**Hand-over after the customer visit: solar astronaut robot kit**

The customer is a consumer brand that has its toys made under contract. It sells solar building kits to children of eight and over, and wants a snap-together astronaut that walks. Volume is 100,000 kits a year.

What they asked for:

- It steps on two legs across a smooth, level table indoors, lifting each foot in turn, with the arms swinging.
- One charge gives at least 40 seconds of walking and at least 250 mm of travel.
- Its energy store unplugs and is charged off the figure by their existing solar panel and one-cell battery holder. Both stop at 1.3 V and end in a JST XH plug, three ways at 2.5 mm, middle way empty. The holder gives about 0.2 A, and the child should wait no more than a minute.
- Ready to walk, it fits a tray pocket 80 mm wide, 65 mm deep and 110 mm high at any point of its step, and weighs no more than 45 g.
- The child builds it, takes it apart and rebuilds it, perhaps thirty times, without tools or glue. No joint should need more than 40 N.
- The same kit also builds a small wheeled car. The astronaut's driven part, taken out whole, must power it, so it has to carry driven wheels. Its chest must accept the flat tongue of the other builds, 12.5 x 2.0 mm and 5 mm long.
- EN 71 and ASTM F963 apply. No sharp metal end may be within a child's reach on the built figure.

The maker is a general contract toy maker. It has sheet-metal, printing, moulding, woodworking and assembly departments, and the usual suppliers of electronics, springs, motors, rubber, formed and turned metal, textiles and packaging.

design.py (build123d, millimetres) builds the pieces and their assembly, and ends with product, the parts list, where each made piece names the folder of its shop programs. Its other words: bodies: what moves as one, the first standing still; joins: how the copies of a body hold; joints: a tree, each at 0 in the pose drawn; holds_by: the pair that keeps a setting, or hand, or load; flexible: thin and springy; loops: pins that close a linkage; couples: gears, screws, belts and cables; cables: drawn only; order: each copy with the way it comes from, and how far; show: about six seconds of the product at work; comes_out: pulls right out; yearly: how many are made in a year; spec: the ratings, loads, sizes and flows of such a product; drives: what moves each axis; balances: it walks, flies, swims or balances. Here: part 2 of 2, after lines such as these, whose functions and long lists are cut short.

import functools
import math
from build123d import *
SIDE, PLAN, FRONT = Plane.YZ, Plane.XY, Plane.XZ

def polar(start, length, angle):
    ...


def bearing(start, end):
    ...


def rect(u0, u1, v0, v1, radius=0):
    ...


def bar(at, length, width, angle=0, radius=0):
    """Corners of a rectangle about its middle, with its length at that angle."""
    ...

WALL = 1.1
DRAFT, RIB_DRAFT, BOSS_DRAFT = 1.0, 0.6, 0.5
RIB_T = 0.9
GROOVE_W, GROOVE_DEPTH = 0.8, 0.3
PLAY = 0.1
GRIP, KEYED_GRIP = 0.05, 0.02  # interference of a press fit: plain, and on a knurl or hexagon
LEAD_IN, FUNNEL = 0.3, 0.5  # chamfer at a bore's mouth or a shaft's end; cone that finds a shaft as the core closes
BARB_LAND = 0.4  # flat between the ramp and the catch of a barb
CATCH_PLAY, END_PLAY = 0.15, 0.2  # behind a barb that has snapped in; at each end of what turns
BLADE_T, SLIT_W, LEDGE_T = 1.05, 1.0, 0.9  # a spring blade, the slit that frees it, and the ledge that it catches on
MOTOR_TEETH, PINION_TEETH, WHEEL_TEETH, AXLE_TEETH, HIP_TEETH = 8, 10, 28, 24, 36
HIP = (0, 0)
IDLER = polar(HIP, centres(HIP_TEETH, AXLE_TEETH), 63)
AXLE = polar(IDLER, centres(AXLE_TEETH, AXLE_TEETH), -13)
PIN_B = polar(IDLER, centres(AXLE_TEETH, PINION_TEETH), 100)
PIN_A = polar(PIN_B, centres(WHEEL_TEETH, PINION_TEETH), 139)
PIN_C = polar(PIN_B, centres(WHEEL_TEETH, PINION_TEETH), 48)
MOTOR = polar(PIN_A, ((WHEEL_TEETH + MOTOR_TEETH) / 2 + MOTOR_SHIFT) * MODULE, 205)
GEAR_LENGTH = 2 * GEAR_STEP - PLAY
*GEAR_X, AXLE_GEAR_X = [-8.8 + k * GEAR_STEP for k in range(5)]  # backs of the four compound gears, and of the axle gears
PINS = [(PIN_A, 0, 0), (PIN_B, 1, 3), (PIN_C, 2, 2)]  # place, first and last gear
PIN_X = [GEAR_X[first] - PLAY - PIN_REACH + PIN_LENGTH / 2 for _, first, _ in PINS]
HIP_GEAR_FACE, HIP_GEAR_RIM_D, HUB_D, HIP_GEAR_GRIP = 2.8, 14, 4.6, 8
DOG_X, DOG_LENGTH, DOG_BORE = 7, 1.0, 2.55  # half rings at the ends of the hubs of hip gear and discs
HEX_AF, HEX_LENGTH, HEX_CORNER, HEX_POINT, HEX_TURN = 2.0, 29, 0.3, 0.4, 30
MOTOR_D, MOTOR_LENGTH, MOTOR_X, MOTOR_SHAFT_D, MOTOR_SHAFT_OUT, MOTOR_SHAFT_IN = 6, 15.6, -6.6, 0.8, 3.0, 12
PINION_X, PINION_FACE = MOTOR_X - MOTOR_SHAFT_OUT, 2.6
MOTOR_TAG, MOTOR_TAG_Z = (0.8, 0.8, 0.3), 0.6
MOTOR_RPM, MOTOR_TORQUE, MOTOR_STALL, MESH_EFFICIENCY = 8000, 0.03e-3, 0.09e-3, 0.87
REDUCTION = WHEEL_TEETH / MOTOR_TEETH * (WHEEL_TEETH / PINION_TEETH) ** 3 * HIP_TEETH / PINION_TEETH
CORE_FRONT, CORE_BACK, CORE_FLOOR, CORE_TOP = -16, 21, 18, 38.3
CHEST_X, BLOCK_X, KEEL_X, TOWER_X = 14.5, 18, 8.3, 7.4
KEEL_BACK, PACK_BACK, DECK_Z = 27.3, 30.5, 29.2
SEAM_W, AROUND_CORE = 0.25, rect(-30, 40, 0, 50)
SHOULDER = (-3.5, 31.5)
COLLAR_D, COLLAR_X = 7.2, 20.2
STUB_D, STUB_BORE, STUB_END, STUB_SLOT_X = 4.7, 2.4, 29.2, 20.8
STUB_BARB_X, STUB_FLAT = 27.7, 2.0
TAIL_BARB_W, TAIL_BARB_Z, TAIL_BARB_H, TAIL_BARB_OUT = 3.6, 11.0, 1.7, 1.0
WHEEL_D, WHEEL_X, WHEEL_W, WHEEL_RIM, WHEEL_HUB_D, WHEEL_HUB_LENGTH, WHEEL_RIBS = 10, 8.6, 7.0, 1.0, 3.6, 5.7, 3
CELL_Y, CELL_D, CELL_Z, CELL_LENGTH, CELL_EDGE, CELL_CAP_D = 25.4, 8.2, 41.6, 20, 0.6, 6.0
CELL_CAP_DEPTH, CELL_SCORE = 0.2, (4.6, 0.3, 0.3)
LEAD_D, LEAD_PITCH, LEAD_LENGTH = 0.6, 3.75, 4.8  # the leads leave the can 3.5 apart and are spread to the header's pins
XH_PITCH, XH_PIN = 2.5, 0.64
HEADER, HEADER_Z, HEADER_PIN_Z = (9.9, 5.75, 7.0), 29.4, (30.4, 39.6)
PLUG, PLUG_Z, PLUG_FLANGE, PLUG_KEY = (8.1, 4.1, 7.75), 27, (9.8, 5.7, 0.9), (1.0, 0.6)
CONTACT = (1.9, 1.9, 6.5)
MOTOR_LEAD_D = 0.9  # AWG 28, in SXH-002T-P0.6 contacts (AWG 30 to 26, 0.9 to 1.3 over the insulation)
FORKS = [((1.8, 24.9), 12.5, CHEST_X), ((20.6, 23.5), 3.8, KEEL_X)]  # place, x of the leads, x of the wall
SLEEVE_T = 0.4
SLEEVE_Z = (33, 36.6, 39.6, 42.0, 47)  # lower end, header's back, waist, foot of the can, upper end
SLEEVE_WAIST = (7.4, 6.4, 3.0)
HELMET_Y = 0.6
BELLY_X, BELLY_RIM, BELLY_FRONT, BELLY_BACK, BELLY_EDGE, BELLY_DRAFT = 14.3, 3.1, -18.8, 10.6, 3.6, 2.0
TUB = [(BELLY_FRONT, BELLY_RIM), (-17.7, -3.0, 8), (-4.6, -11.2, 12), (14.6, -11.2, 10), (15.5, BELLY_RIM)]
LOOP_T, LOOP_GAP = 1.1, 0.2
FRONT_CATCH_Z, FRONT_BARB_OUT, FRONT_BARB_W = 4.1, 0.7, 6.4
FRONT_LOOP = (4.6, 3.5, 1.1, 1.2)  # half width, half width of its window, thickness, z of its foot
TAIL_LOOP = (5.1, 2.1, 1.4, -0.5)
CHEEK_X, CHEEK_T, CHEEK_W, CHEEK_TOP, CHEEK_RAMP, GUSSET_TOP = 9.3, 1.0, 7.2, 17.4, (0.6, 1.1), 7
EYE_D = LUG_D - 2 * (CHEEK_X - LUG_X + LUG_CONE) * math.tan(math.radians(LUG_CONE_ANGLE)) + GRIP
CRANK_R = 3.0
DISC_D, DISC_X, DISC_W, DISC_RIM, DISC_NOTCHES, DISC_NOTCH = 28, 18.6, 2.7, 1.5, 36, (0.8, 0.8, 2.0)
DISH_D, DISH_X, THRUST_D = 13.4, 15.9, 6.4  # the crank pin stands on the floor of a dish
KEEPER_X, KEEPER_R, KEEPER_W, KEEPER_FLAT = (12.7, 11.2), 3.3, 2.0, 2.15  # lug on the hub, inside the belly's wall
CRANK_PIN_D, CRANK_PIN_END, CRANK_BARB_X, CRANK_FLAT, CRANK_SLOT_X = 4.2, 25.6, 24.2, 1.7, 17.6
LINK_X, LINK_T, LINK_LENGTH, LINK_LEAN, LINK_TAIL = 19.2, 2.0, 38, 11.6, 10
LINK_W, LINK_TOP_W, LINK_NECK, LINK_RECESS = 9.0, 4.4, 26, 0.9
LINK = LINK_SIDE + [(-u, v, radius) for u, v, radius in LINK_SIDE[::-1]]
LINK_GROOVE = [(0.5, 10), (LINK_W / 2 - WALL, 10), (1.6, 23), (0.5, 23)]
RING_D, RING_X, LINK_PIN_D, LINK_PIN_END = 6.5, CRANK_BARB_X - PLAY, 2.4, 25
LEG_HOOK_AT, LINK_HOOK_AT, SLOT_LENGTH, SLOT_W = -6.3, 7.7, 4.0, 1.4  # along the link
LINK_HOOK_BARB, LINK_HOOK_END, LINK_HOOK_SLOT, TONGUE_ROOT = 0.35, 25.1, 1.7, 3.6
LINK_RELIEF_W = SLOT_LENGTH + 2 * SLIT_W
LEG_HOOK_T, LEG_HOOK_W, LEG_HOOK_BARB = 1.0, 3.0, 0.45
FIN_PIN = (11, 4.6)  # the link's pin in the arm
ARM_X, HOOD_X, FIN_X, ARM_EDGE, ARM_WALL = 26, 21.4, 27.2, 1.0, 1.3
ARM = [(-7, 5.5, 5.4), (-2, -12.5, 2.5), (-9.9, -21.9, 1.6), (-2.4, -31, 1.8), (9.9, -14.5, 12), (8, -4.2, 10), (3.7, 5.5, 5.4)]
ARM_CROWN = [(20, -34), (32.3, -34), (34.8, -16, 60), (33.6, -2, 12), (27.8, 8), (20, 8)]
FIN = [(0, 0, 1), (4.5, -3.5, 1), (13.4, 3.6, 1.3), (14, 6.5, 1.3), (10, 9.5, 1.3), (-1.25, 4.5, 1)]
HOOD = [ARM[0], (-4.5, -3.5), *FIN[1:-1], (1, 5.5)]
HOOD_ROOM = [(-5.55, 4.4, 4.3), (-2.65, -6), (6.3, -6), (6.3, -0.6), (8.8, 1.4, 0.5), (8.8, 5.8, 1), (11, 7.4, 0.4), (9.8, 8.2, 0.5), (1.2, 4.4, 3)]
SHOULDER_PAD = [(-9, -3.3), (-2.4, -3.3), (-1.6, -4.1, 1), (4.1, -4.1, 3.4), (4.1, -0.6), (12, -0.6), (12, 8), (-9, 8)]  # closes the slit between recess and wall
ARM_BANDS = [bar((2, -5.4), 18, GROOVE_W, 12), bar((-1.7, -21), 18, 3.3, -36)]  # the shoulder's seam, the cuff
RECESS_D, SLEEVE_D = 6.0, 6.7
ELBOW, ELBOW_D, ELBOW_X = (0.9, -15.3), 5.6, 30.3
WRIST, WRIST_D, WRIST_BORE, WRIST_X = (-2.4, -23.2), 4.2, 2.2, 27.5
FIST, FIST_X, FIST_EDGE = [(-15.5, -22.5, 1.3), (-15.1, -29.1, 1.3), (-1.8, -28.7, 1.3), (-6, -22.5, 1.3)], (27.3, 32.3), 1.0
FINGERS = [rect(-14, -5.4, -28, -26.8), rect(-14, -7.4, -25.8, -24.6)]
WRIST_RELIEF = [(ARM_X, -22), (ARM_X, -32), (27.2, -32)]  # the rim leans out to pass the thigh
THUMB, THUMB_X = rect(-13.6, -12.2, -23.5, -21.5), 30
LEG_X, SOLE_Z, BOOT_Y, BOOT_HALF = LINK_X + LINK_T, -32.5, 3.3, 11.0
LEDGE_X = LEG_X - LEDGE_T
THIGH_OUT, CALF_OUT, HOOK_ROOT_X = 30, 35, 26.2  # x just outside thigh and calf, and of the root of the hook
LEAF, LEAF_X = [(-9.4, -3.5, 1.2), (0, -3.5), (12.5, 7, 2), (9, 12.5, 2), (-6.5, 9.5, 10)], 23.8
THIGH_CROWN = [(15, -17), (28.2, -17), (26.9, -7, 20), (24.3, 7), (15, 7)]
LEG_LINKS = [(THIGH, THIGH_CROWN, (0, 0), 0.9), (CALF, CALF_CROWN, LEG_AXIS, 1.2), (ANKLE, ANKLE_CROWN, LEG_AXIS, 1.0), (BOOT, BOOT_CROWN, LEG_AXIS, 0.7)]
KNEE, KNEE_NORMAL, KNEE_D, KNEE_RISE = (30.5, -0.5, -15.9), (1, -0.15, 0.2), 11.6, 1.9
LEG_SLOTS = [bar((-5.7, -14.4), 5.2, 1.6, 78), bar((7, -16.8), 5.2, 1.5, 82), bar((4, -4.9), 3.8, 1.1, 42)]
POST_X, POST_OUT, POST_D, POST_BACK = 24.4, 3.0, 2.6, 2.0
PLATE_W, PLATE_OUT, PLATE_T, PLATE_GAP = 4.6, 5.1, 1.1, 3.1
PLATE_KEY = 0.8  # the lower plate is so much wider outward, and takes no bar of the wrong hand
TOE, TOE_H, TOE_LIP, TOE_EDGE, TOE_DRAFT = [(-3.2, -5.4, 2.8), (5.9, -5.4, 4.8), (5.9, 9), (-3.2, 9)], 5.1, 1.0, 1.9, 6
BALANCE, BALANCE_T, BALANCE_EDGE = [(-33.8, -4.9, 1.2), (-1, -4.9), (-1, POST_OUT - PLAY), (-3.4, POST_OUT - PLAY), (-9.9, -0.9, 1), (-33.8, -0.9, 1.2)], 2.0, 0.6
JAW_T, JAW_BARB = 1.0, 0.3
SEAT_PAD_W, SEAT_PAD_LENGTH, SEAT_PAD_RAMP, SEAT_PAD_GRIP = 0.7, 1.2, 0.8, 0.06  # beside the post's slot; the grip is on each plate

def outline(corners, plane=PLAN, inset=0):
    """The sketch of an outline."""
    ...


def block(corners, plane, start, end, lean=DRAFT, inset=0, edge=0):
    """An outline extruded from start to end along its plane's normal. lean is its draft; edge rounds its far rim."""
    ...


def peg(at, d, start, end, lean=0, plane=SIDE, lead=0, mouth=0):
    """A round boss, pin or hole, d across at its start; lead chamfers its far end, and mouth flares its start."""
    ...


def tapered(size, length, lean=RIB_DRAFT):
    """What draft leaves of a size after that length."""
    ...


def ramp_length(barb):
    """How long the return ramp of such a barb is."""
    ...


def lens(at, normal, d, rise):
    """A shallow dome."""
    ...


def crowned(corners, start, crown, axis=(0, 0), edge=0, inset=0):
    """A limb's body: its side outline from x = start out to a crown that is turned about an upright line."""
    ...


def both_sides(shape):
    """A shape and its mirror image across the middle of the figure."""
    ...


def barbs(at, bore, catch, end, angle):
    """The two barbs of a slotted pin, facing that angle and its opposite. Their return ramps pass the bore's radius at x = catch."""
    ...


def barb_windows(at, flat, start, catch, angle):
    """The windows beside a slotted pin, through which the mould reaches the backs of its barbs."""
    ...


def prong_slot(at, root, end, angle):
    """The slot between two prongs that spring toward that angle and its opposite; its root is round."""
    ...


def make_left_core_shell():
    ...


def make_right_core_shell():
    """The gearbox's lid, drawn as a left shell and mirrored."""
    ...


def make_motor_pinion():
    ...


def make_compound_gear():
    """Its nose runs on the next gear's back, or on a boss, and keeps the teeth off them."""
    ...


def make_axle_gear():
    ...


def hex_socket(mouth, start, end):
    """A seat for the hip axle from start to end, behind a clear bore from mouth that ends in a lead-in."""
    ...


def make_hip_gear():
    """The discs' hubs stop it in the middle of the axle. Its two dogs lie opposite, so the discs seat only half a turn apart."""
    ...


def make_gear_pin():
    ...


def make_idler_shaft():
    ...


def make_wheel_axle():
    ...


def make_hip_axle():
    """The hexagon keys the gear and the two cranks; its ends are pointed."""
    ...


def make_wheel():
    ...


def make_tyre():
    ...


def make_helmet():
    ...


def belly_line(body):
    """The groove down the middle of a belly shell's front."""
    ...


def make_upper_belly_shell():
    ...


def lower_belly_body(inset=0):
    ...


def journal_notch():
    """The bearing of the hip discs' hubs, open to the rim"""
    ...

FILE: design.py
def belly_loop(wall, way, catch, half, window, thick, foot):
    """A loop outside the lower shell's end wall at y = wall: two legs, and a bar whose underside is at z = catch."""
    near, far, top = wall + way * LOOP_GAP, wall + way * (LOOP_GAP + thick), catch + LOOP_T
    leg = [(wall - way * 0.7, foot), (far + way * 0.1, BELLY_RIM - 1), (far + way * 0.1, BELLY_RIM), (far, top), (near, top), (near - way * 0.1, BELLY_RIM), (wall - way * 0.7, BELLY_RIM)]
    with BuildPart() as loop:
        add(block(leg[::way], SIDE, -half, half, 0))
        add(block(bar((0, wall), 2 * half + 0.1, 10), PLAN, BELLY_RIM, top).fuse(block(bar((0, wall), 2 * half + 0.1, 10), PLAN, BELLY_RIM, foot)), mode=Mode.INTERSECT)
        add(loop_window(wall, catch, window, foot), mode=Mode.SUBTRACT)
    return loop.part


def loop_window(wall, catch, half, foot):
    return block(bar((0, wall), 2 * half, 10), PLAN, foot - 1, catch, RIB_DRAFT)


def eye(out=BELLY_X):
    return peg(IDLER, EYE_D, CHEEK_X - 0.5, out)


def cheek():
    """Its eye snaps on the cone round the idler's bearing, so that the lower shell alone sets the centres of the hip mesh"""
    low, front, back, outer = TUB[2][1], IDLER[0] - CHEEK_W / 2, IDLER[0] + CHEEK_W / 2, CHEEK_X + CHEEK_T
    lean = (CHEEK_TOP - low) * math.tan(math.radians(BOSS_DRAFT))
    section = [(CHEEK_X - lean, low), (outer + lean, low), (outer, CHEEK_TOP), (CHEEK_X + CHEEK_RAMP[0], CHEEK_TOP), (CHEEK_X, CHEEK_TOP - CHEEK_RAMP[1])]
    with BuildPart() as part:
        add(block([(front - lean, low), (back + lean, low), (back, CHEEK_TOP, 2), (front, CHEEK_TOP, 2)], SIDE, KEEL_X, BELLY_X, 0))
        add(block(section, FRONT, 0, -KEEL_BACK, 0), mode=Mode.INTERSECT)
        gusset = [(outer - PLAY, low), (BELLY_X, low), (BELLY_X, BELLY_RIM), (BELLY_X - WALL - FUNNEL, BELLY_RIM), (outer - PLAY, GUSSET_TOP)]
        add(block(gusset, FRONT, 0, -KEEL_BACK, 0) & block(bar((outer, IDLER[0]), BELLY_X, RIB_T), PLAN, GUSSET_TOP, low, -BOSS_DRAFT))
        add(lower_belly_body(WALL / 2).fuse(block(AROUND_CORE, PLAN, BELLY_RIM, CORE_FLOOR, 0)), mode=Mode.INTERSECT)
        add(eye(), mode=Mode.SUBTRACT)
    return part.part


BELLY_LOOPS = [(BELLY_FRONT, -1, FRONT_CATCH_Z + CATCH_PLAY, *FRONT_LOOP), (KEEL_BACK, 1, TAIL_BARB_Z + PLAY, *TAIL_LOOP)]


def make_lower_belly_shell():
    with BuildPart() as shell:
        add(lower_belly_body())
        add(belly_line(lower_belly_body), mode=Mode.SUBTRACT)
        for loop in BELLY_LOOPS:
            add(belly_loop(*loop))
        add(lower_belly_body(WALL), mode=Mode.SUBTRACT)
        add(journal_notch(), mode=Mode.SUBTRACT)
        add(both_sides(cheek()))
    return shell.part


# ---- Crank, link, leg and arm


def crank_windows():
    return barb_windows((-CRANK_R, 0), CRANK_FLAT, BELLY_X, CRANK_BARB_X, 90)


def keeper_window():
    """The window through which the mould reaches the face of the hub's lug."""
    half = KEEPER_W / 2 + 0.25
    return block(rect(KEEPER_FLAT, KEEPER_R + 0.3, -half, half), SIDE, DISH_X, KEEPER_X[0], RIB_DRAFT)


def make_hip_disc():
    pin = (-CRANK_R, 0)
    with BuildPart() as disc:
        add(peg(HIP, DISC_D, DISC_X - DISC_W, DISC_X, lead=0.3))
        add(peg(HIP, DISC_D - 2 * DISC_RIM, DISC_X - DISC_W, DISC_X - WALL, DRAFT), mode=Mode.SUBTRACT)
        with Locations(SIDE.offset(DISC_X - DISC_W)):
            with PolarLocations(DISC_D / 2, DISC_NOTCHES):
                Box(*DISC_NOTCH, align=(Align.CENTER, Align.CENTER, Align.MIN), mode=Mode.SUBTRACT)
        # Dish, in which the link's long ring turns; small thrust boss
        add(peg(HIP, DISH_D + 2 * WALL, DISC_X - WALL, DISH_X - WALL, DRAFT, lead=LEAD_IN))
        add(peg(HIP, DISH_D, DISC_X, DISH_X, DRAFT), mode=Mode.SUBTRACT)
        add(peg(HIP, THRUST_D, DISH_X - WALL, BELLY_X + END_PLAY))
        # Hub, with the dog that meets the gear's and the lug that keeps the disc in the belly
        step = DOG_X + DOG_LENGTH + LEAD_IN
        add(peg(HIP, HUB_D, BELLY_X + END_PLAY, DOG_X + PLAY / 2, BOSS_DRAFT))
        add(block(rect(KEEPER_FLAT - 0.3, KEEPER_R, -KEEPER_W / 2, KEEPER_W / 2), SIDE, *KEEPER_X))
        add([block(rect(-HUB_D, PLAY / 2, -HUB_D, HUB_D), SIDE, DOG_X, step, 0), *hex_socket(DOG_X, step + PLAY, HEX_LENGTH / 2), keeper_window()], mode=Mode.SUBTRACT)
        # Crank pin, slotted and barbed
        add(peg(pin, CRANK_PIN_D, DISH_X, CRANK_PIN_END, RIB_DRAFT, lead=LEAD_IN))
        add(crank_windows(), mode=Mode.SUBTRACT)
        add(barbs(pin, tapered(CRANK_PIN_D + 2 * PLAY, CRANK_BARB_X - DISH_X), CRANK_BARB_X, CRANK_PIN_END, 90))
        add(prong_slot(pin, CRANK_SLOT_X, CRANK_PIN_END, 90), mode=Mode.SUBTRACT)
    return disc.part


def link_window():
    """The window through which the mould reaches the barb of the link's hook."""
    return block(rect(-LINK_RELIEF_W / 2, LINK_RELIEF_W / 2, LINK_HOOK_AT - PLAY, LINK_HOOK_AT + SLIT_W), SIDE, LINK_X, LEAF_X + CATCH_PLAY, RIB_DRAFT)


def make_leg_link():
    """Drawn upright: the ring on the crank pin, the plain pin in the arm's fin."""
    with BuildPart() as link:
        add(block(LINK, SIDE, LINK_X, LEG_X, edge=0.3))
        groove = block(LINK_GROOVE, SIDE, LINK_X, LINK_X + LINK_RECESS)
        add([groove, groove.mirror(FRONT)], mode=Mode.SUBTRACT)
        # The ring reaches from the leg into the disc's dish, and bears the stance leg's moment over that length
        add([peg((0, 0), RING_D, LEG_X, RING_X, RIB_DRAFT, lead=LEAD_IN), peg((0, 0), RING_D, LINK_X, DISH_X + PLAY, RIB_DRAFT, lead=LEAD_IN)])
        add(peg((0, 0), CRANK_PIN_D + 2 * PLAY, DISH_X + PLAY, RING_X, RIB_DRAFT, mouth=LEAD_IN), mode=Mode.SUBTRACT)
        add(peg((0, LINK_LENGTH), LINK_PIN_D + 0.05, LEG_X, LINK_PIN_END, RIB_DRAFT, lead=0.3))
        # Hook through the thigh's upper slot: it keys the leg, and holds it when the figure stands on one foot.
        # It stands on a tongue between two slits, which takes most of the bend
        back, catch = LINK_HOOK_AT - PLAY - BLADE_T, LEAF_X + CATCH_PLAY
        add(block(rect(-LINK_RELIEF_W / 2, LINK_RELIEF_W / 2, TONGUE_ROOT, LINK_HOOK_AT), SIDE, LEG_X, LEDGE_X, 0), mode=Mode.SUBTRACT)
        slit = block(rect(SLOT_LENGTH / 2, LINK_RELIEF_W / 2, TONGUE_ROOT, LINK_HOOK_AT + SLIT_W / 2, 0.4), SIDE, LINK_X, LEDGE_X, 0)
        add([slit, slit.mirror(FRONT)], mode=Mode.SUBTRACT)
        blade = [(LEDGE_X, back), (LINK_HOOK_END, back + PLAY / 2), (LINK_HOOK_END, LINK_HOOK_AT - PLAY), (catch + BARB_LAND / 2, LINK_HOOK_AT + LINK_HOOK_BARB), (LEDGE_X, LINK_HOOK_AT + LINK_HOOK_BARB)]
        add(block(blade, FRONT, -SLOT_LENGTH, SLOT_LENGTH, 0) & block(bar((0, LINK_HOOK_AT), SLOT_LENGTH, SLOT_LENGTH), SIDE, LEDGE_X, LINK_HOOK_END, RIB_DRAFT))
        add(link_window(), mode=Mode.SUBTRACT)
        # Window and ledge for the leg's hook
        face = LEG_HOOK_AT - SLOT_W / 2
        half = LEG_HOOK_W / 2 + PLAY
        add(block(rect(-half, half, face - LEG_HOOK_T - LEG_HOOK_BARB - PLAY, face + PLAY / 2), SIDE, LINK_X, LEG_X, 0), mode=Mode.SUBTRACT)
        add(block(rect(-half, half, face, face + 1), SIDE, LINK_X, LEDGE_X, 0), mode=Mode.SUBTRACT)
    return link.part


@functools.cache
def leg_body(inset=0):
    with BuildPart() as body:
        for corners, crown, axis, edge in LEG_LINKS:
            add(crowned(corners, LEG_X, crown, axis, edge, inset))
    return body.part


def along_link(shape):
    """From the upright link to the leg, in which it leans back."""
    return shape.rotate(Axis.X, -LINK_LEAN)


def ring_seat():
    return peg((0, 0), RING_D, LEG_X, THIGH_CROWN[1][0], RIB_DRAFT, mouth=LEAD_IN)


def hook_slot():
    """The slot in the thigh through which the mould reaches the barb of the leg's hook."""
    return along_link(block(bar((0, LEG_HOOK_AT), SLOT_LENGTH, SLOT_W), SIDE, THIGH_OUT, LEDGE_X - CATCH_PLAY, RIB_DRAFT, inset=-0.1))


def on_post(side, way):
    """The place of a post, and of its balance bar, on a leg. side: 1 left, -1 right; way: -1 toe, 1 heel."""
    return Location((side * POST_X, BOOT_Y + way * (BOOT_HALF + POST_OUT), SOLE_Z), (0, 0, 90 + 90 * way))


def post(low, high):
    """Its round nose bends the bar's jaw aside, and its flat back is the catch"""
    nose = POST_D / 2 - PLAY
    return block([(-POST_D / 2, -POST_D / 2, nose), (POST_D / 2, -POST_D / 2, nose), (POST_D / 2, POST_BACK), (-POST_D / 2, POST_BACK)], PLAN, low, high, 0)


@functools.cache
def make_left_leg():
    with BuildPart() as leg:
        add(leg_body())
        add(lens(KNEE, KNEE_NORMAL, KNEE_D, KNEE_RISE))
        add(block(LEAF, SIDE, LEG_X, LEAF_X, edge=0.8))
        add(leg_body(WALL), mode=Mode.SUBTRACT)
        # Seat for the link's ring, slot for its hook, and the hook that holds its tail
        add(peg((0, 0), RING_D + 2 * WALL, THIGH_OUT, LEG_X, RIB_DRAFT) & leg_body(WALL / 2))
        face = LEG_HOOK_AT - SLOT_W / 2
        add(along_link(block(rect(-LEG_HOOK_W / 2 - 0.05, LEG_HOOK_W / 2 + 0.05, face - LEG_HOOK_T - 0.05, face + 0.1), SIDE, HOOK_ROOT_X, LINK_X + PLAY, RIB_DRAFT)))
        barb = [(LINK_X + PLAY, face - 0.2), (LEDGE_X - CATCH_PLAY, face - 0.2), (LEDGE_X - CATCH_PLAY, face + LEG_HOOK_BARB), (LINK_X + 0.8, face + LEG_HOOK_BARB), (LINK_X + PLAY, face)]
        add(along_link(block(barb, FRONT, PLAY - LEG_HOOK_W / 2, LEG_HOOK_W / 2 - PLAY, 0)))
        add([hook_slot(), ring_seat(), along_link(block(bar((0, LINK_HOOK_AT - LINK_HOOK_SLOT / 2), SLOT_LENGTH, LINK_HOOK_SLOT), SIDE, LEG_X, THIGH_OUT, 0))], mode=Mode.SUBTRACT)
        add([block(slot, SIDE, CALF_OUT, LEG_X + 2, 0) for slot in LEG_SLOTS], mode=Mode.SUBTRACT)
        # Toe and heel: a post between two plates
        for way in (-1, 1):
            end = BOOT_Y + way * BOOT_HALF
            for z, key in ((SOLE_Z + PLAY, PLATE_KEY), (SOLE_Z + PLATE_T + PLATE_GAP, 0)):
                plate = rect(*sorted((end - way * 0.9, end + way * PLATE_OUT)), z, z + PLATE_T - PLAY * (z < SOLE_Z + PLATE_T))
                add([block(plate, SIDE, POST_X, POST_X + out, RIB_DRAFT) for out in (-PLATE_W / 2, PLATE_W / 2 + key)])
            add(on_post(1, way) * post(PLATE_T / 2, 1.5 * PLATE_T + PLATE_GAP))
    return leg.part


def make_right_leg():
    with BuildPart() as leg:
        mirror(make_left_leg(), SIDE)
    return leg.part


def sole_pocket():
    return block(rect(-PLATE_W / 2 - PLAY / 2, PLATE_W / 2 + PLAY / 2, POST_OUT - PLATE_OUT - PLAY, POST_OUT), PLAN, 0, PLATE_T + PLAY / 2, 0)


def jaw_relief():
    """The slit, open to the sole, into which the jaw springs"""
    wall = POST_D / 2 + JAW_T
    return block(rect(wall, wall + SLIT_W, POST_OUT - PLATE_OUT - SLIT_W, POST_OUT + 1, 0.45), PLAN, 0, PLATE_T + PLATE_GAP, RIB_DRAFT)


def seat_pads(front):
    """Pads at the front of both seats. The corners of the boot's plates spring over them and hold the bar level"""
    low, high, end, half = PLATE_T, PLATE_T + PLATE_GAP, front + SEAT_PAD_LENGTH, POST_D / 2 + SEAT_PAD_W
    side = [
        (front, low - SEAT_PAD_GRIP), (end, low - SEAT_PAD_GRIP), (end + SEAT_PAD_RAMP, low + PLAY / 2),
        (end + SEAT_PAD_RAMP, high - PLAY / 2), (end, high + SEAT_PAD_GRIP), (front, high + SEAT_PAD_GRIP),
    ]
    return block(side, SIDE, -half, half, 0)


@functools.cache
def make_balance_bar_a():
    """Left toe and right heel."""
    back = POST_OUT - PLAY
    with BuildPart() as foot:
        add(block(TOE, PLAN, 0, TOE_LIP, edge=0.3))
        add(block(TOE, PLAN, TOE_LIP, TOE_H, TOE_DRAFT, inset=0.4, edge=TOE_EDGE))
        add(block(BALANCE, PLAN, 0, BALANCE_T, 2 * DRAFT, edge=BALANCE_EDGE))
        add(block([(back, 0), (12, 0), (12, TOE_H + 1), (back - 0.1, TOE_H + 1)], SIDE, -12, 12, 0), mode=Mode.SUBTRACT)
        # Seats for the boot's two plates, slot for its post, and the sprung jaw that catches behind the post
        add([sole_pocket(), jaw_relief()], mode=Mode.SUBTRACT)
        add(block(rect(-PLATE_W, PLATE_W / 2 + PLAY / 2, POST_OUT - PLATE_OUT - PLAY, POST_OUT), PLAN, PLATE_T + PLATE_GAP - PLAY / 2, TOE_H, 0), mode=Mode.SUBTRACT)
        half, front, catch = POST_D / 2, POST_OUT - PLATE_OUT - PLAY, POST_BACK + PLAY / 2
        add(seat_pads(front))
        crest = catch + ramp_length(JAW_BARB)
        slot = [(-half, front, 0.5), (half, front, 0.5), (half, catch), (half - JAW_BARB, crest), (half - JAW_BARB, crest + BARB_LAND / 2), (half, POST_OUT), (-half, POST_OUT)]
        add(block(slot, PLAN, 0, TOE_H, 0), mode=Mode.SUBTRACT)
    return foot.part


def make_balance_bar_b():
    """Right toe and left heel."""
    with BuildPart() as foot:
        mirror(make_balance_bar_a(), SIDE)
    return foot.part


@functools.cache
def arm_body(inset=0):
    return crowned(ARM, ARM_X, ARM_CROWN, edge=ARM_EDGE, inset=inset)


def wrist_relief():
    return block(WRIST_RELIEF, FRONT, -12, 12, 0)


def finger_pockets():
    return [*[block(finger, SIDE, FIST_X[0], FIST_X[1] - WALL) for finger in FINGERS], block(THUMB, SIDE, FIST_X[0], THUMB_X)]


@functools.cache
def make_left_arm():
    outside = ARM_X + 10
    with BuildPart() as arm:
        add(arm_body())
        for band in ARM_BANDS:
            add(block(band, SIDE, outside, ARM_X - 0.5, RIB_DRAFT).cut(arm_body(GROOVE_DEPTH)), mode=Mode.SUBTRACT)
        add(block(FIST, SIDE, *FIST_X, edge=FIST_EDGE))
        add(block(FIN, SIDE, ARM_X, FIN_X, edge=0.8))
        add(block(HOOD, SIDE, ARM_X, HOOD_X, inset=0.05))
        # Hollow inner side, with the bosses that stand in it
        with BuildPart(mode=Mode.SUBTRACT):
            add(arm_body(ARM_WALL))
            add(block(SHOULDER_PAD, SIDE, outside, ARM_X - 1, RIB_DRAFT), mode=Mode.SUBTRACT)
            add(peg(ELBOW, ELBOW_D + 2 * WALL, outside, ELBOW_X - WALL, DRAFT), mode=Mode.SUBTRACT)
            add(peg(WRIST, WRIST_D + 0.2, outside, WRIST_X, DRAFT), mode=Mode.SUBTRACT)
            add(peg(WRIST, WRIST_BORE, WRIST_X, WRIST_X + 4))
        add([block(HOOD_ROOM, SIDE, HOOD_X, ARM_X), wrist_relief(), *finger_pockets()], mode=Mode.SUBTRACT)
        # Sleeve on the shoulder stub, the two recesses, and the hole for the link's pin
        add(peg((0, 0), SLEEVE_D + 0.1, ARM_X, COLLAR_X + PLAY, RIB_DRAFT))
        add(peg((0, 0), STUB_D + 2 * PLAY, COLLAR_X + PLAY, STUB_BARB_X, RIB_DRAFT, mouth=LEAD_IN), mode=Mode.SUBTRACT)
        add(peg((0, 0), RECESS_D + 0.2, outside, STUB_BARB_X - PLAY, DRAFT), mode=Mode.SUBTRACT)
        add(peg(ELBOW, ELBOW_D + 0.1, outside, ELBOW_X, DRAFT), mode=Mode.SUBTRACT)
        add(peg(FIN_PIN, LINK_PIN_D + 2 * PLAY, HOOD_X, ARM_X, mouth=LEAD_IN), mode=Mode.SUBTRACT)
    return arm.part


def make_right_arm():
    with BuildPart() as arm:
        mirror(make_left_arm(), SIDE)
    return arm.part


# ---- Bought parts

UP = (Align.CENTER, Align.CENTER, Align.MIN)


def make_motor():
    with BuildPart() as motor:
        add(peg((0, 0), MOTOR_D, 0, MOTOR_LENGTH, lead=0.2))
        add(peg((0, 0), MOTOR_SHAFT_D + 0.04, 0, MOTOR_SHAFT_IN + PLAY), mode=Mode.SUBTRACT)
        with Locations(*[(MOTOR_LENGTH + MOTOR_TAG[0] / 2, 0, side * MOTOR_TAG_Z) for side in (-1, 1)]):
            Box(*MOTOR_TAG)
    return motor.part


def make_motor_shaft():
    return peg((0, 0), MOTOR_SHAFT_D, MOTOR_SHAFT_IN, -MOTOR_SHAFT_OUT, lead=0.1)


def make_cell():
    with BuildPart() as cell:
        Cylinder(CELL_D / 2, CELL_LENGTH, align=UP)
        fillet(cell.edges().filter_by(GeomType.CIRCLE), CELL_EDGE)
        with Locations((0, 0, CELL_LENGTH)):
            Cylinder(CELL_CAP_D / 2, 2 * CELL_CAP_DEPTH, mode=Mode.SUBTRACT)
        # The vent's score in the can's top
        with Locations((0, 0, CELL_LENGTH - CELL_CAP_DEPTH)):
            with PolarLocations(0, 2, angular_range=180):
                Box(*CELL_SCORE, mode=Mode.SUBTRACT)
        add([peg((side * LEAD_PITCH / 2, 0), LEAD_D, 0, -LEAD_LENGTH, 0, PLAN) for side in (-1, 1)])
    return cell.part

def make_header():
    with BuildPart() as header:
        Box(*HEADER, align=UP)
        Box(PLUG[0], PLUG[1] - GRIP, PLUG_Z + PLUG[2] - HEADER_Z, align=UP, mode=Mode.SUBTRACT)
        with Locations((0, PLUG[1] / 2, 0)):
            Box(PLUG_KEY[0] + PLAY, 2 * PLUG_KEY[1], PLUG_Z + PLUG[2] - HEADER_Z, align=UP, mode=Mode.SUBTRACT)
        with GridLocations(2 * XH_PITCH, 0, 2, 1):
            Box(XH_PIN, XH_PIN, HEADER[2], align=UP, mode=Mode.SUBTRACT)
    return header.part


def make_header_pin():
    with BuildPart() as pin:
        Box(XH_PIN, XH_PIN, HEADER_PIN_Z[1] - HEADER_PIN_Z[0], align=UP)
    return pin.part


def make_plug():
    with BuildPart() as plug:
        Box(*PLUG, align=UP)
        Box(*PLUG_FLANGE, align=UP)
        with Locations((0, PLUG[1] / 2, HEADER_Z - PLUG_Z)):
            Box(PLUG_KEY[0], 2 * PLUG_KEY[1], PLUG_Z + PLUG[2] - HEADER_Z, align=UP)
        with GridLocations(XH_PITCH, 0, 3, 1):
            Box(*CONTACT, align=UP, mode=Mode.SUBTRACT)
            Box(XH_PIN + 0.3, XH_PIN + 0.3, PLUG[2], align=UP, mode=Mode.SUBTRACT)
    return plug.part


def make_plug_contact():
    with BuildPart() as contact:
        Box(*CONTACT, align=UP)
        with Locations((0, 0, CONTACT[2] / 2)):
            Box(XH_PIN, XH_PIN, CONTACT[2], align=UP, mode=Mode.SUBTRACT)
    return contact.part


def make_cell_sleeve():
    """Heat-shrink sleeve, as shrunk over the foot of the cell and the back of the header."""
    low, back, waist, foot, top = SLEEVE_Z
    with BuildPart() as sleeve:
        for grown, mode in ((SLEEVE_T, Mode.ADD), (0, Mode.SUBTRACT)):
            with BuildPart(mode=mode):
                shapes = [(HEADER[0], HEADER[1], 0.05), SLEEVE_WAIST, (CELL_D, CELL_D, CELL_D / 2 - 0.05)]
                header, neck, can = [rect(-w / 2 - grown, w / 2 + grown, -d / 2 - grown, d / 2 + grown, r + grown) for w, d, r in shapes]
                add(block(header, PLAN, low, back, 0))
                loft([outline(corners, PLAN.offset(z)) for corners, z in ((header, back), (neck, waist), (can, foot - 0.5))])
                add(block(can, PLAN, foot - 0.5, top, 0))
    return sleeve.part


# ---- The pose


def linkage(crank):
    """For a crank pin at that angle from +y: its place, the link pin's place, and the angles of leg and arm."""
    pin = polar(HIP, CRANK_R, crank)
    span, rocker = math.dist(pin, SHOULDER), math.hypot(*FIN_PIN)
    link = bearing(pin, SHOULDER) - math.degrees(math.acos((LINK_LENGTH**2 + span**2 - rocker**2) / (2 * LINK_LENGTH * span)))
    top = polar(pin, LINK_LENGTH, link)
    return pin, top, link - 90 + LINK_LEAN, bearing(SHOULDER, top) - bearing((0, 0), FIN_PIN)


def meshed(driver, count, angle, driven, driven_count):
    """The angle at which a gear at driven meshes with one at driver that stands at angle."""
    way = bearing(driver, driven)
    return (way + 180 + ((way - angle) * count / 360 + 0.5) * 360 / driven_count) % (360 / driven_count)


LEFT_PIN, LEFT_TOP, LEFT_LEG, LEFT_ARM = linkage(180)
RIGHT_PIN, RIGHT_TOP, RIGHT_LEG, RIGHT_ARM = linkage(0)
TOE_REACH = BOOT_HALF + POST_OUT - TOE[0][1]
HIP_HEIGHT = -min(polar(polar(pin, SOLE_Z, angle + 90), BOOT_Y + way * TOE_REACH, angle)[1] for pin, angle in ((LEFT_PIN, LEFT_LEG), (RIGHT_PIN, RIGHT_LEG)) for way in (-1, 1))
IDLER_ANGLE = meshed(HIP, HIP_TEETH, 0, IDLER, AXLE_TEETH)
AXLE_ANGLE = meshed(IDLER, AXLE_TEETH, IDLER_ANGLE, AXLE, AXLE_TEETH)
GEAR_4_ANGLE = meshed(IDLER, AXLE_TEETH, IDLER_ANGLE, PIN_B, PINION_TEETH)
GEAR_3_ANGLE = meshed(PIN_B, WHEEL_TEETH, GEAR_4_ANGLE, PIN_C, PINION_TEETH)
GEAR_2_ANGLE = meshed(PIN_C, WHEEL_TEETH, GEAR_3_ANGLE, PIN_B, PINION_TEETH)
GEAR_1_ANGLE = meshed(PIN_B, WHEEL_TEETH, GEAR_2_ANGLE, PIN_A, PINION_TEETH)
PINION_ANGLE = meshed(PIN_A, WHEEL_TEETH, GEAR_1_ANGLE, MOTOR, MOTOR_TEETH)


def point(x, at):
    return [x, at[0], at[1] + HIP_HEIGHT]


def place(at=HIP, angle=0, x=0):
    return Location(point(x, at), (angle, 0, 0))


if __name__ == "__main__":
    about_turn = Location((0, 0, 0), (0, 0, 180))
    left_leg, right_leg = place(LEFT_PIN, LEFT_LEG), place(RIGHT_PIN, RIGHT_LEG)
    gear, axle_gear, pin, disc, link = make_compound_gear(), make_axle_gear(), make_gear_pin(), make_hip_disc(), make_leg_link()
    wheel, tyre, bar_a, bar_b = make_wheel(), make_tyre(), make_balance_bar_a(), make_balance_bar_b()
    header_pin, contact = make_header_pin(), make_plug_contact()
    wheels = [place(AXLE, AXLE_ANGLE, WHEEL_X), place(AXLE, AXLE_ANGLE, -WHEEL_X) * about_turn]
    assembly = Compound(children=[
        place() * make_right_core_shell(),  # Right core shell-1
        place() * make_left_core_shell(),  # Left core shell-1
        place((HELMET_Y, CORE_TOP)) * make_helmet(),  # Helmet-1
        place() * make_upper_belly_shell(),  # Upper belly shell-1
        place() * make_lower_belly_shell(),  # Lower belly shell-1
        place(MOTOR, 0, MOTOR_X) * make_motor(),  # Motor-1
        place(MOTOR, 0, MOTOR_X) * make_motor_shaft(),  # Motor shaft-1
        place(MOTOR, PINION_ANGLE, PINION_X) * make_motor_pinion(),  # Motor pinion-1
        *[place(at, 0, x) * pin for (at, _, _), x in zip(PINS, PIN_X)],  # Gear pin
        place(PIN_A, GEAR_1_ANGLE, GEAR_X[0]) * gear,  # Compound gear-1
        place(PIN_B, GEAR_2_ANGLE, GEAR_X[1]) * gear,  # Compound gear-2
        place(PIN_C, GEAR_3_ANGLE, GEAR_X[2]) * gear,  # Compound gear-3
        place(PIN_B, GEAR_4_ANGLE, GEAR_X[3]) * gear,  # Compound gear-4
        place(IDLER) * make_idler_shaft(),  # Idler shaft-1
        place(IDLER, IDLER_ANGLE, AXLE_GEAR_X) * axle_gear,  # Axle gear-1
        place(AXLE) * make_wheel_axle(),  # Wheel axle-1
        place(AXLE, AXLE_ANGLE, AXLE_GEAR_X) * axle_gear,  # Axle gear-2
        *[at * wheel for at in wheels],  # Wheel
        *[at * tyre for at in wheels],  # Tyre
        place(HIP, HEX_TURN) * make_hip_axle(),  # Hip axle-1
        place() * make_hip_gear(),  # Hip gear-1
        place() * disc,  # Hip disc-1
        place() * about_turn * disc,  # Hip disc-2
        place(LEFT_PIN, LEFT_LEG - LINK_LEAN) * link,  # Leg link-1
        place(RIGHT_PIN, RIGHT_LEG - LINK_LEAN) * about_turn * link,  # Leg link-2
        left_leg * make_left_leg(),  # Left leg-1
        right_leg * make_right_leg(),  # Right leg-1
        left_leg * on_post(1, -1) * bar_a,  # Balance bar A-1
        right_leg * on_post(-1, 1) * bar_a,  # Balance bar A-2
        left_leg * on_post(1, 1) * bar_b,  # Balance bar B-1
        right_leg * on_post(-1, -1) * bar_b,  # Balance bar B-2
        place(SHOULDER, LEFT_ARM) * make_left_arm(),  # Left arm-1
        place(SHOULDER, RIGHT_ARM) * make_right_arm(),  # Right arm-1
        place((CELL_Y, PLUG_Z)) * make_plug(),  # Plug-1
        *[place((CELL_Y, PLUG_Z), 0, side * XH_PITCH) * contact for side in (1, -1)],  # Plug contact
        place((CELL_Y, HEADER_Z)) * make_header(),  # Header-1
        *[place((CELL_Y, HEADER_PIN_Z[0]), 0, side * XH_PITCH) * header_pin for side in (1, -1)],  # Header pin
        place((CELL_Y, CELL_Z)) * make_cell(),  # Cell-1
        place((CELL_Y, 0)) * make_cell_sleeve(),  # Cell sleeve-1
    ])

WHITE, DARK, STEEL = "#eeeeea plastic", "#2e2a27 plastic", "nickel"
MADE = {
    "Right core shell": ("ABS", WHITE), "Left core shell": ("ABS", WHITE), "Helmet": ("ABS", DARK),
    "Upper belly shell": ("ABS", WHITE), "Lower belly shell": ("ABS", WHITE),
    "Left arm": ("ABS", WHITE), "Right arm": ("ABS", WHITE), "Left leg": ("ABS", WHITE), "Right leg": ("ABS", WHITE),
    "Leg link": ("ABS", DARK), "Balance bar A": ("ABS", DARK), "Balance bar B": ("ABS", DARK), "Hip disc": ("ABS", DARK),
    "Hip gear": ("acetal (POM)", DARK), "Compound gear": ("acetal (POM)", "#e8d020 plastic"),
    "Axle gear": ("acetal (POM)", "#9040a0 plastic"), "Motor pinion": ("acetal (POM)", "#90b8e8 plastic"),
    "Wheel": ("ABS", WHITE), "Tyre": ("rubber NR", "black rubber"),
    "Gear pin": ("cold-heading steel C10C", STEEL), "Idler shaft": ("cold-heading steel C10C", STEEL),
    "Wheel axle": ("cold-heading steel C10C", STEEL), "Hip axle": ("cold-heading steel C10C", STEEL),
}
MOTOR_NAME = "coreless DC motor 6 x 15.6, 1.2 V 30 mA 8000 rpm"
PLUG_NAME = "JST XHP-3 plug with two crimp contacts, 3 A"
HEADER_NAME = "JST B3B-XH-A header with two pins, 3 A"
X, FROM_RIGHT = [1, 0, 0], [-1, 0, 0]


def hinge(name, on, moves, x, at, **more):
    return {"name": name, "type": "hinge", "on": on, "moves": moves, "at": point(x, at), "axis": X, **more}


def mesh(follows, drive, ratio, *between):
    return {"follows": follows, "drive": drive, "ratio": -ratio, "between": list(between)}


def lead(side, finish):
    """A motor lead: out of the cradle's slot, along the left wall through both forks, and up into the plug."""
    tag, z = MOTOR_X + MOTOR_LENGTH + MOTOR_TAG[0], MOTOR[1] + side * MOTOR_TAG_Z
    first, second = [(lane, (at[0], at[1] + side * MOTOR_LEAD_D / 2), [0, 1, 0]) for at, lane, _ in FORKS]
    across = [] if side > 0 else [(0.4, (CELL_Y - 0.4, 23.6), [-1, 0.2, 0.2])]
    way = [
        (tag, (MOTOR[0], z), X), (first[0], (MOTOR[0] + 3, z), [0, 1, 0]), first, (first[0], (PIN_B[0], first[1][1]), [0, 1, 0]), second,
        *across, (side * XH_PITCH, (CELL_Y, PLUG_Z), [0, 0, 1]),
    ]
    return {"d": MOTOR_LEAD_D, "finish": finish, "through": [["trunk", point(x, at), heading] for x, at, heading in way]}


product = {
    "name": "Solar space kit astronaut",
    "yearly": 100000,
    "pieces": {
        **{name: {"folder": name.lower().replace(" ", "_"), "material": material, "finish": finish} for name, (material, finish) in MADE.items()},
        "Motor": {"bought": MOTOR_NAME, "finish": "nickel", "material": "steel", "grams": 1.9},
        "Motor shaft": {"bought": MOTOR_NAME, "finish": "steel", "material": "steel", "grams": 0.06},
        "Cell": {"bought": "rechargeable micro cell, supercapacitor 3.3 F 2.7 V, 8 x 20", "finish": "#1040d0 plastic", "material": "aluminium", "grams": 1.5},
        "Cell sleeve": {"bought": "heat-shrink sleeve 12 mm, 14 long", "finish": "#1858e8 plastic", "material": "PVC", "flexible": True, "grams": 0.2},
        "Header": {"bought": HEADER_NAME, "finish": "#f0ece0 plastic", "material": "PA6", "grams": 0.25},
        "Header pin": {"bought": HEADER_NAME, "finish": "tin", "material": "brass", "grams": 0.03},
        "Plug": {"bought": PLUG_NAME, "finish": "#f0ece0 plastic", "material": "PA6", "grams": 0.2},
        "Plug contact": {"bought": PLUG_NAME, "finish": "tin", "material": "phosphor bronze", "grams": 0.05},
    },
    "bodies": {
        "trunk": ["Right core shell-1"],
        "crank": ["Hip axle-1", "Hip gear-1", "Hip disc-1", "Hip disc-2"],
        "left leg": ["Leg link-1", "Left leg-1", "Balance bar A-1", "Balance bar B-1"],
        "right leg": ["Leg link-2", "Right leg-1", "Balance bar A-2", "Balance bar B-2"],
        "left arm": ["Left arm-1"],
        "right arm": ["Right arm-1"],
        "idler": ["Idler shaft-1", "Axle gear-1"],
        "wheels": ["Wheel axle-1", "Axle gear-2", "Wheel-1", "Wheel-2", "Tyre-1", "Tyre-2"],
        **{f"gear {k}": [f"Compound gear-{k}"] for k in (1, 2, 3, 4)},
        "rotor": ["Motor shaft-1", "Motor pinion-1"],
        "cell": ["Cell-1", "Cell sleeve-1", "Header-1", "Header pin-1", "Header pin-2"],
    },
    "joins": [
        ["Left core shell-1", "Right core shell-1", "snap"], ["Motor-1", "Left core shell-1", "press"],
        ["Motor pinion-1", "Motor shaft-1", "press"], ["Axle gear-1", "Idler shaft-1", "press"], ["Axle gear-2", "Wheel axle-1", "press"],
        ["Hip gear-1", "Hip axle-1", "press"],
        *[[f"Hip disc-{k}", "Hip axle-1", "press"] for k in (1, 2)],
        *[[f"Wheel-{k}", "Wheel axle-1", "press"] for k in (1, 2)],
        *[[f"Tyre-{k}", f"Wheel-{k}", "press"] for k in (1, 2)],  # stretched 3 % over the rim
        *[[piece, f"{side} core shell-1", "snap"] for piece in ("Helmet-1", "Upper belly shell-1", "Lower belly shell-1") for side in ("Left", "Right")],
        ["Lower belly shell-1", "Upper belly shell-1", "snap"],
        # These four snaps hold along the pin only, and leave links and arms free to turn
        *[[f"Leg link-{k}", f"Hip disc-{k}", "snap"] for k in (1, 2)], *[[f"{side} arm-1", f"{side} core shell-1", "snap"] for side in ("Left", "Right")],
        *[[f"{piece}-{k}", leg, "snap"] for k, leg in ((1, "Left leg-1"), (2, "Right leg-1")) for piece in ("Leg link", "Balance bar A", "Balance bar B")],
        *[["Cell-1", f"Header pin-{k}", "solder"] for k in (1, 2)],
        ["Cell sleeve-1", "Cell-1", "crimp"],  # shrunk by hot air over cell and header
    ],
    "joints": [
        hinge("hip", "trunk", "crank", BELLY_X - WALL / 2, HIP),
        hinge("left crank pin", "crank", "left leg", LEG_X, LEFT_PIN),
        hinge("right crank pin", "crank", "right leg", -LEG_X, RIGHT_PIN),
        # The links swing the arms through 39 degrees; the shoulders have no stops of their own.
        hinge("left shoulder", "trunk", "left arm", LEAF_X, SHOULDER),
        hinge("right shoulder", "trunk", "right arm", -LEAF_X, SHOULDER),
        hinge("idler", "trunk", "idler", KEEL_X, IDLER),
        hinge("wheels", "trunk", "wheels", KEEL_X - WALL / 2, AXLE),
        *[hinge(f"gear {k + 1}", "trunk", f"gear {k + 1}", GEAR_X[k] + GEAR_LENGTH / 2, at) for k, at in enumerate((PIN_A, PIN_B, PIN_C, PIN_B))],
        hinge("rotor", "trunk", "rotor", MOTOR_X + 1, MOTOR),
        {"name": "cell", "type": "slide", "on": "trunk", "moves": "cell", "at": point(0, (CELL_Y, HEADER_Z)), "axis": [0, 0, 1], "range": [0, 12], "comes_out": True, "holds_by": ["Header-1", "Plug-1"]},
    ],
    "loops": [
        {"between": ["left leg", "left arm"], "at": point(LEAF_X, LEFT_TOP), "axis": X},
        {"between": ["right leg", "right arm"], "at": point(-LEAF_X, RIGHT_TOP), "axis": X},
    ],
    "couples": [
        mesh("idler", "hip", HIP_TEETH / AXLE_TEETH, "Axle gear-1", "Hip gear-1"),
        mesh("wheels", "idler", 1, "Axle gear-2", "Axle gear-1"),
        mesh("gear 4", "idler", AXLE_TEETH / PINION_TEETH, "Compound gear-4", "Axle gear-1"),
        *[mesh(f"gear {k}", f"gear {k + 1}", WHEEL_TEETH / PINION_TEETH, f"Compound gear-{k}", f"Compound gear-{k + 1}") for k in (3, 2, 1)],
        mesh("rotor", "gear 1", WHEEL_TEETH / MOTOR_TEETH, "Motor pinion-1", "Compound gear-1"),
    ],
    "drives": [{
        "joint": "hip", "by": ["Motor-1", "Motor shaft-1"], "speed": round(MOTOR_RPM * 6 / REDUCTION),
        "rated": round(MOTOR_TORQUE * REDUCTION * MESH_EFFICIENCY**6, 4), "peak": round(MOTOR_STALL * REDUCTION * MESH_EFFICIENCY**6, 4),
    }],
    "balances": True,
    # One rail: the cell, charged to 1.3 V, gives the motor 30 mA (100 mA stalled) through header, plug and two leads.
    # Plugging the cell in starts the figure and pulling it out stops it; there is no board, switch or sensor.
    # The capacitor holds 3 J at half its rated voltage, behind shrouded pins, and needs no fuse. It is charged off the figure.
    "cables": [lead(1, "red plastic"), lead(-1, "black plastic")],
    "order": [
        # The left shell lies open side up and takes the whole drive; the right one closes it as an empty lid.
        {"put": ["Left core shell-1"]},
        {"group": "motor", "steps": [{"put": ["Motor-1", "Motor shaft-1"]}, {"put": ["Motor pinion-1"], "from": FROM_RIGHT, "travel": 10}]},
        {"put": ["@motor"], "from": FROM_RIGHT, "travel": 25},
        {"put": ["Plug-1", "Plug contact-1", "Plug contact-2"], "from": FROM_RIGHT, "travel": 15},
        *[step for k, shaft in ((1, "Idler shaft"), (2, "Wheel axle")) for step in (
            {"group": shaft, "steps": [{"put": [f"{shaft}-1"]}, {"put": [f"Axle gear-{k}"], "from": FROM_RIGHT, "travel": 20}]},
            {"put": [f"@{shaft}"], "from": FROM_RIGHT, "travel": 30},
        )],
        {"put": ["Gear pin-1", "Gear pin-2", "Gear pin-3"], "from": FROM_RIGHT, "travel": 25},
        *[{"put": [f"Compound gear-{k}"], "from": FROM_RIGHT, "travel": 20} for k in (4, 3, 2, 1)],
        {"put": ["Right core shell-1"], "from": FROM_RIGHT, "travel": 25},
        *[step for k, side in ((1, 1), (2, -1)) for step in (
            {"group": f"wheel {k}", "steps": [{"put": [f"Wheel-{k}"]}, {"put": [f"Tyre-{k}"], "from": [side, 0, 0], "travel": 12}]},
            {"put": [f"@wheel {k}"], "from": [side, 0, 0], "travel": 30},
        )],
        {"put": ["Upper belly shell-1"], "from": [0, 0, -1], "travel": 25},
        {"group": "crank", "steps": [
            {"put": ["Hip axle-1"]}, {"put": ["Hip gear-1"], "from": X, "travel": 25},
            {"put": ["Hip disc-1"], "from": X, "travel": 12}, {"put": ["Hip disc-2"], "from": FROM_RIGHT, "travel": 12},
        ]},
        {"put": ["@crank"], "from": [0, 0, -1], "travel": 25},
        {"put": ["Lower belly shell-1"], "from": [0, 0, -1], "travel": 30},
        *[step for k, name, side, toe, heel in ((1, "Left", 1, "A", "B"), (2, "Right", -1, "B", "A")) for step in (
            {"group": f"{name} leg", "steps": [
                {"put": [f"{name} leg-1"]}, {"put": [f"Leg link-{k}"], "from": [-side, 0, 0], "travel": 10},
                *[{"put": [f"Balance bar {hand}-{k}"], "from": [0, *polar((0, 0), way, LEFT_LEG if side > 0 else RIGHT_LEG)], "travel": 12} for hand, way in ((toe, -1), (heel, 1))],
            ]},
            {"put": [f"@{name} leg"], "from": [side, 0, 0], "travel": 50},
            {"put": [f"{name} arm-1"], "from": [side, 0, 0], "travel": 20},
        )],
        {"put": ["Helmet-1"], "from": [0, 0, 1], "travel": 12},
        {"group": "cell", "steps": [
            {"put": ["Header-1", "Header pin-1", "Header pin-2"]}, {"put": ["Cell-1"], "from": [0, 0, 1], "travel": 10},
            {"put": ["Cell sleeve-1"], "from": [0, 0, 1], "travel": 32},  # goes on as a wide tube and is then shrunk
        ]},
        {"put": ["@cell"], "from": [0, 0, 1], "travel": 20},
    ],
    "show": [{"move": {"hip": 720}, "seconds": 4.2, "steady": True}, {"move": {"cell": 8}, "seconds": 0.6}, {"move": {"cell": 0}, "seconds": 0.6}],
    "spec": {"size": [69, None, 95], "grams": 37, "volts": 1.2, "watts": 0.04},
}
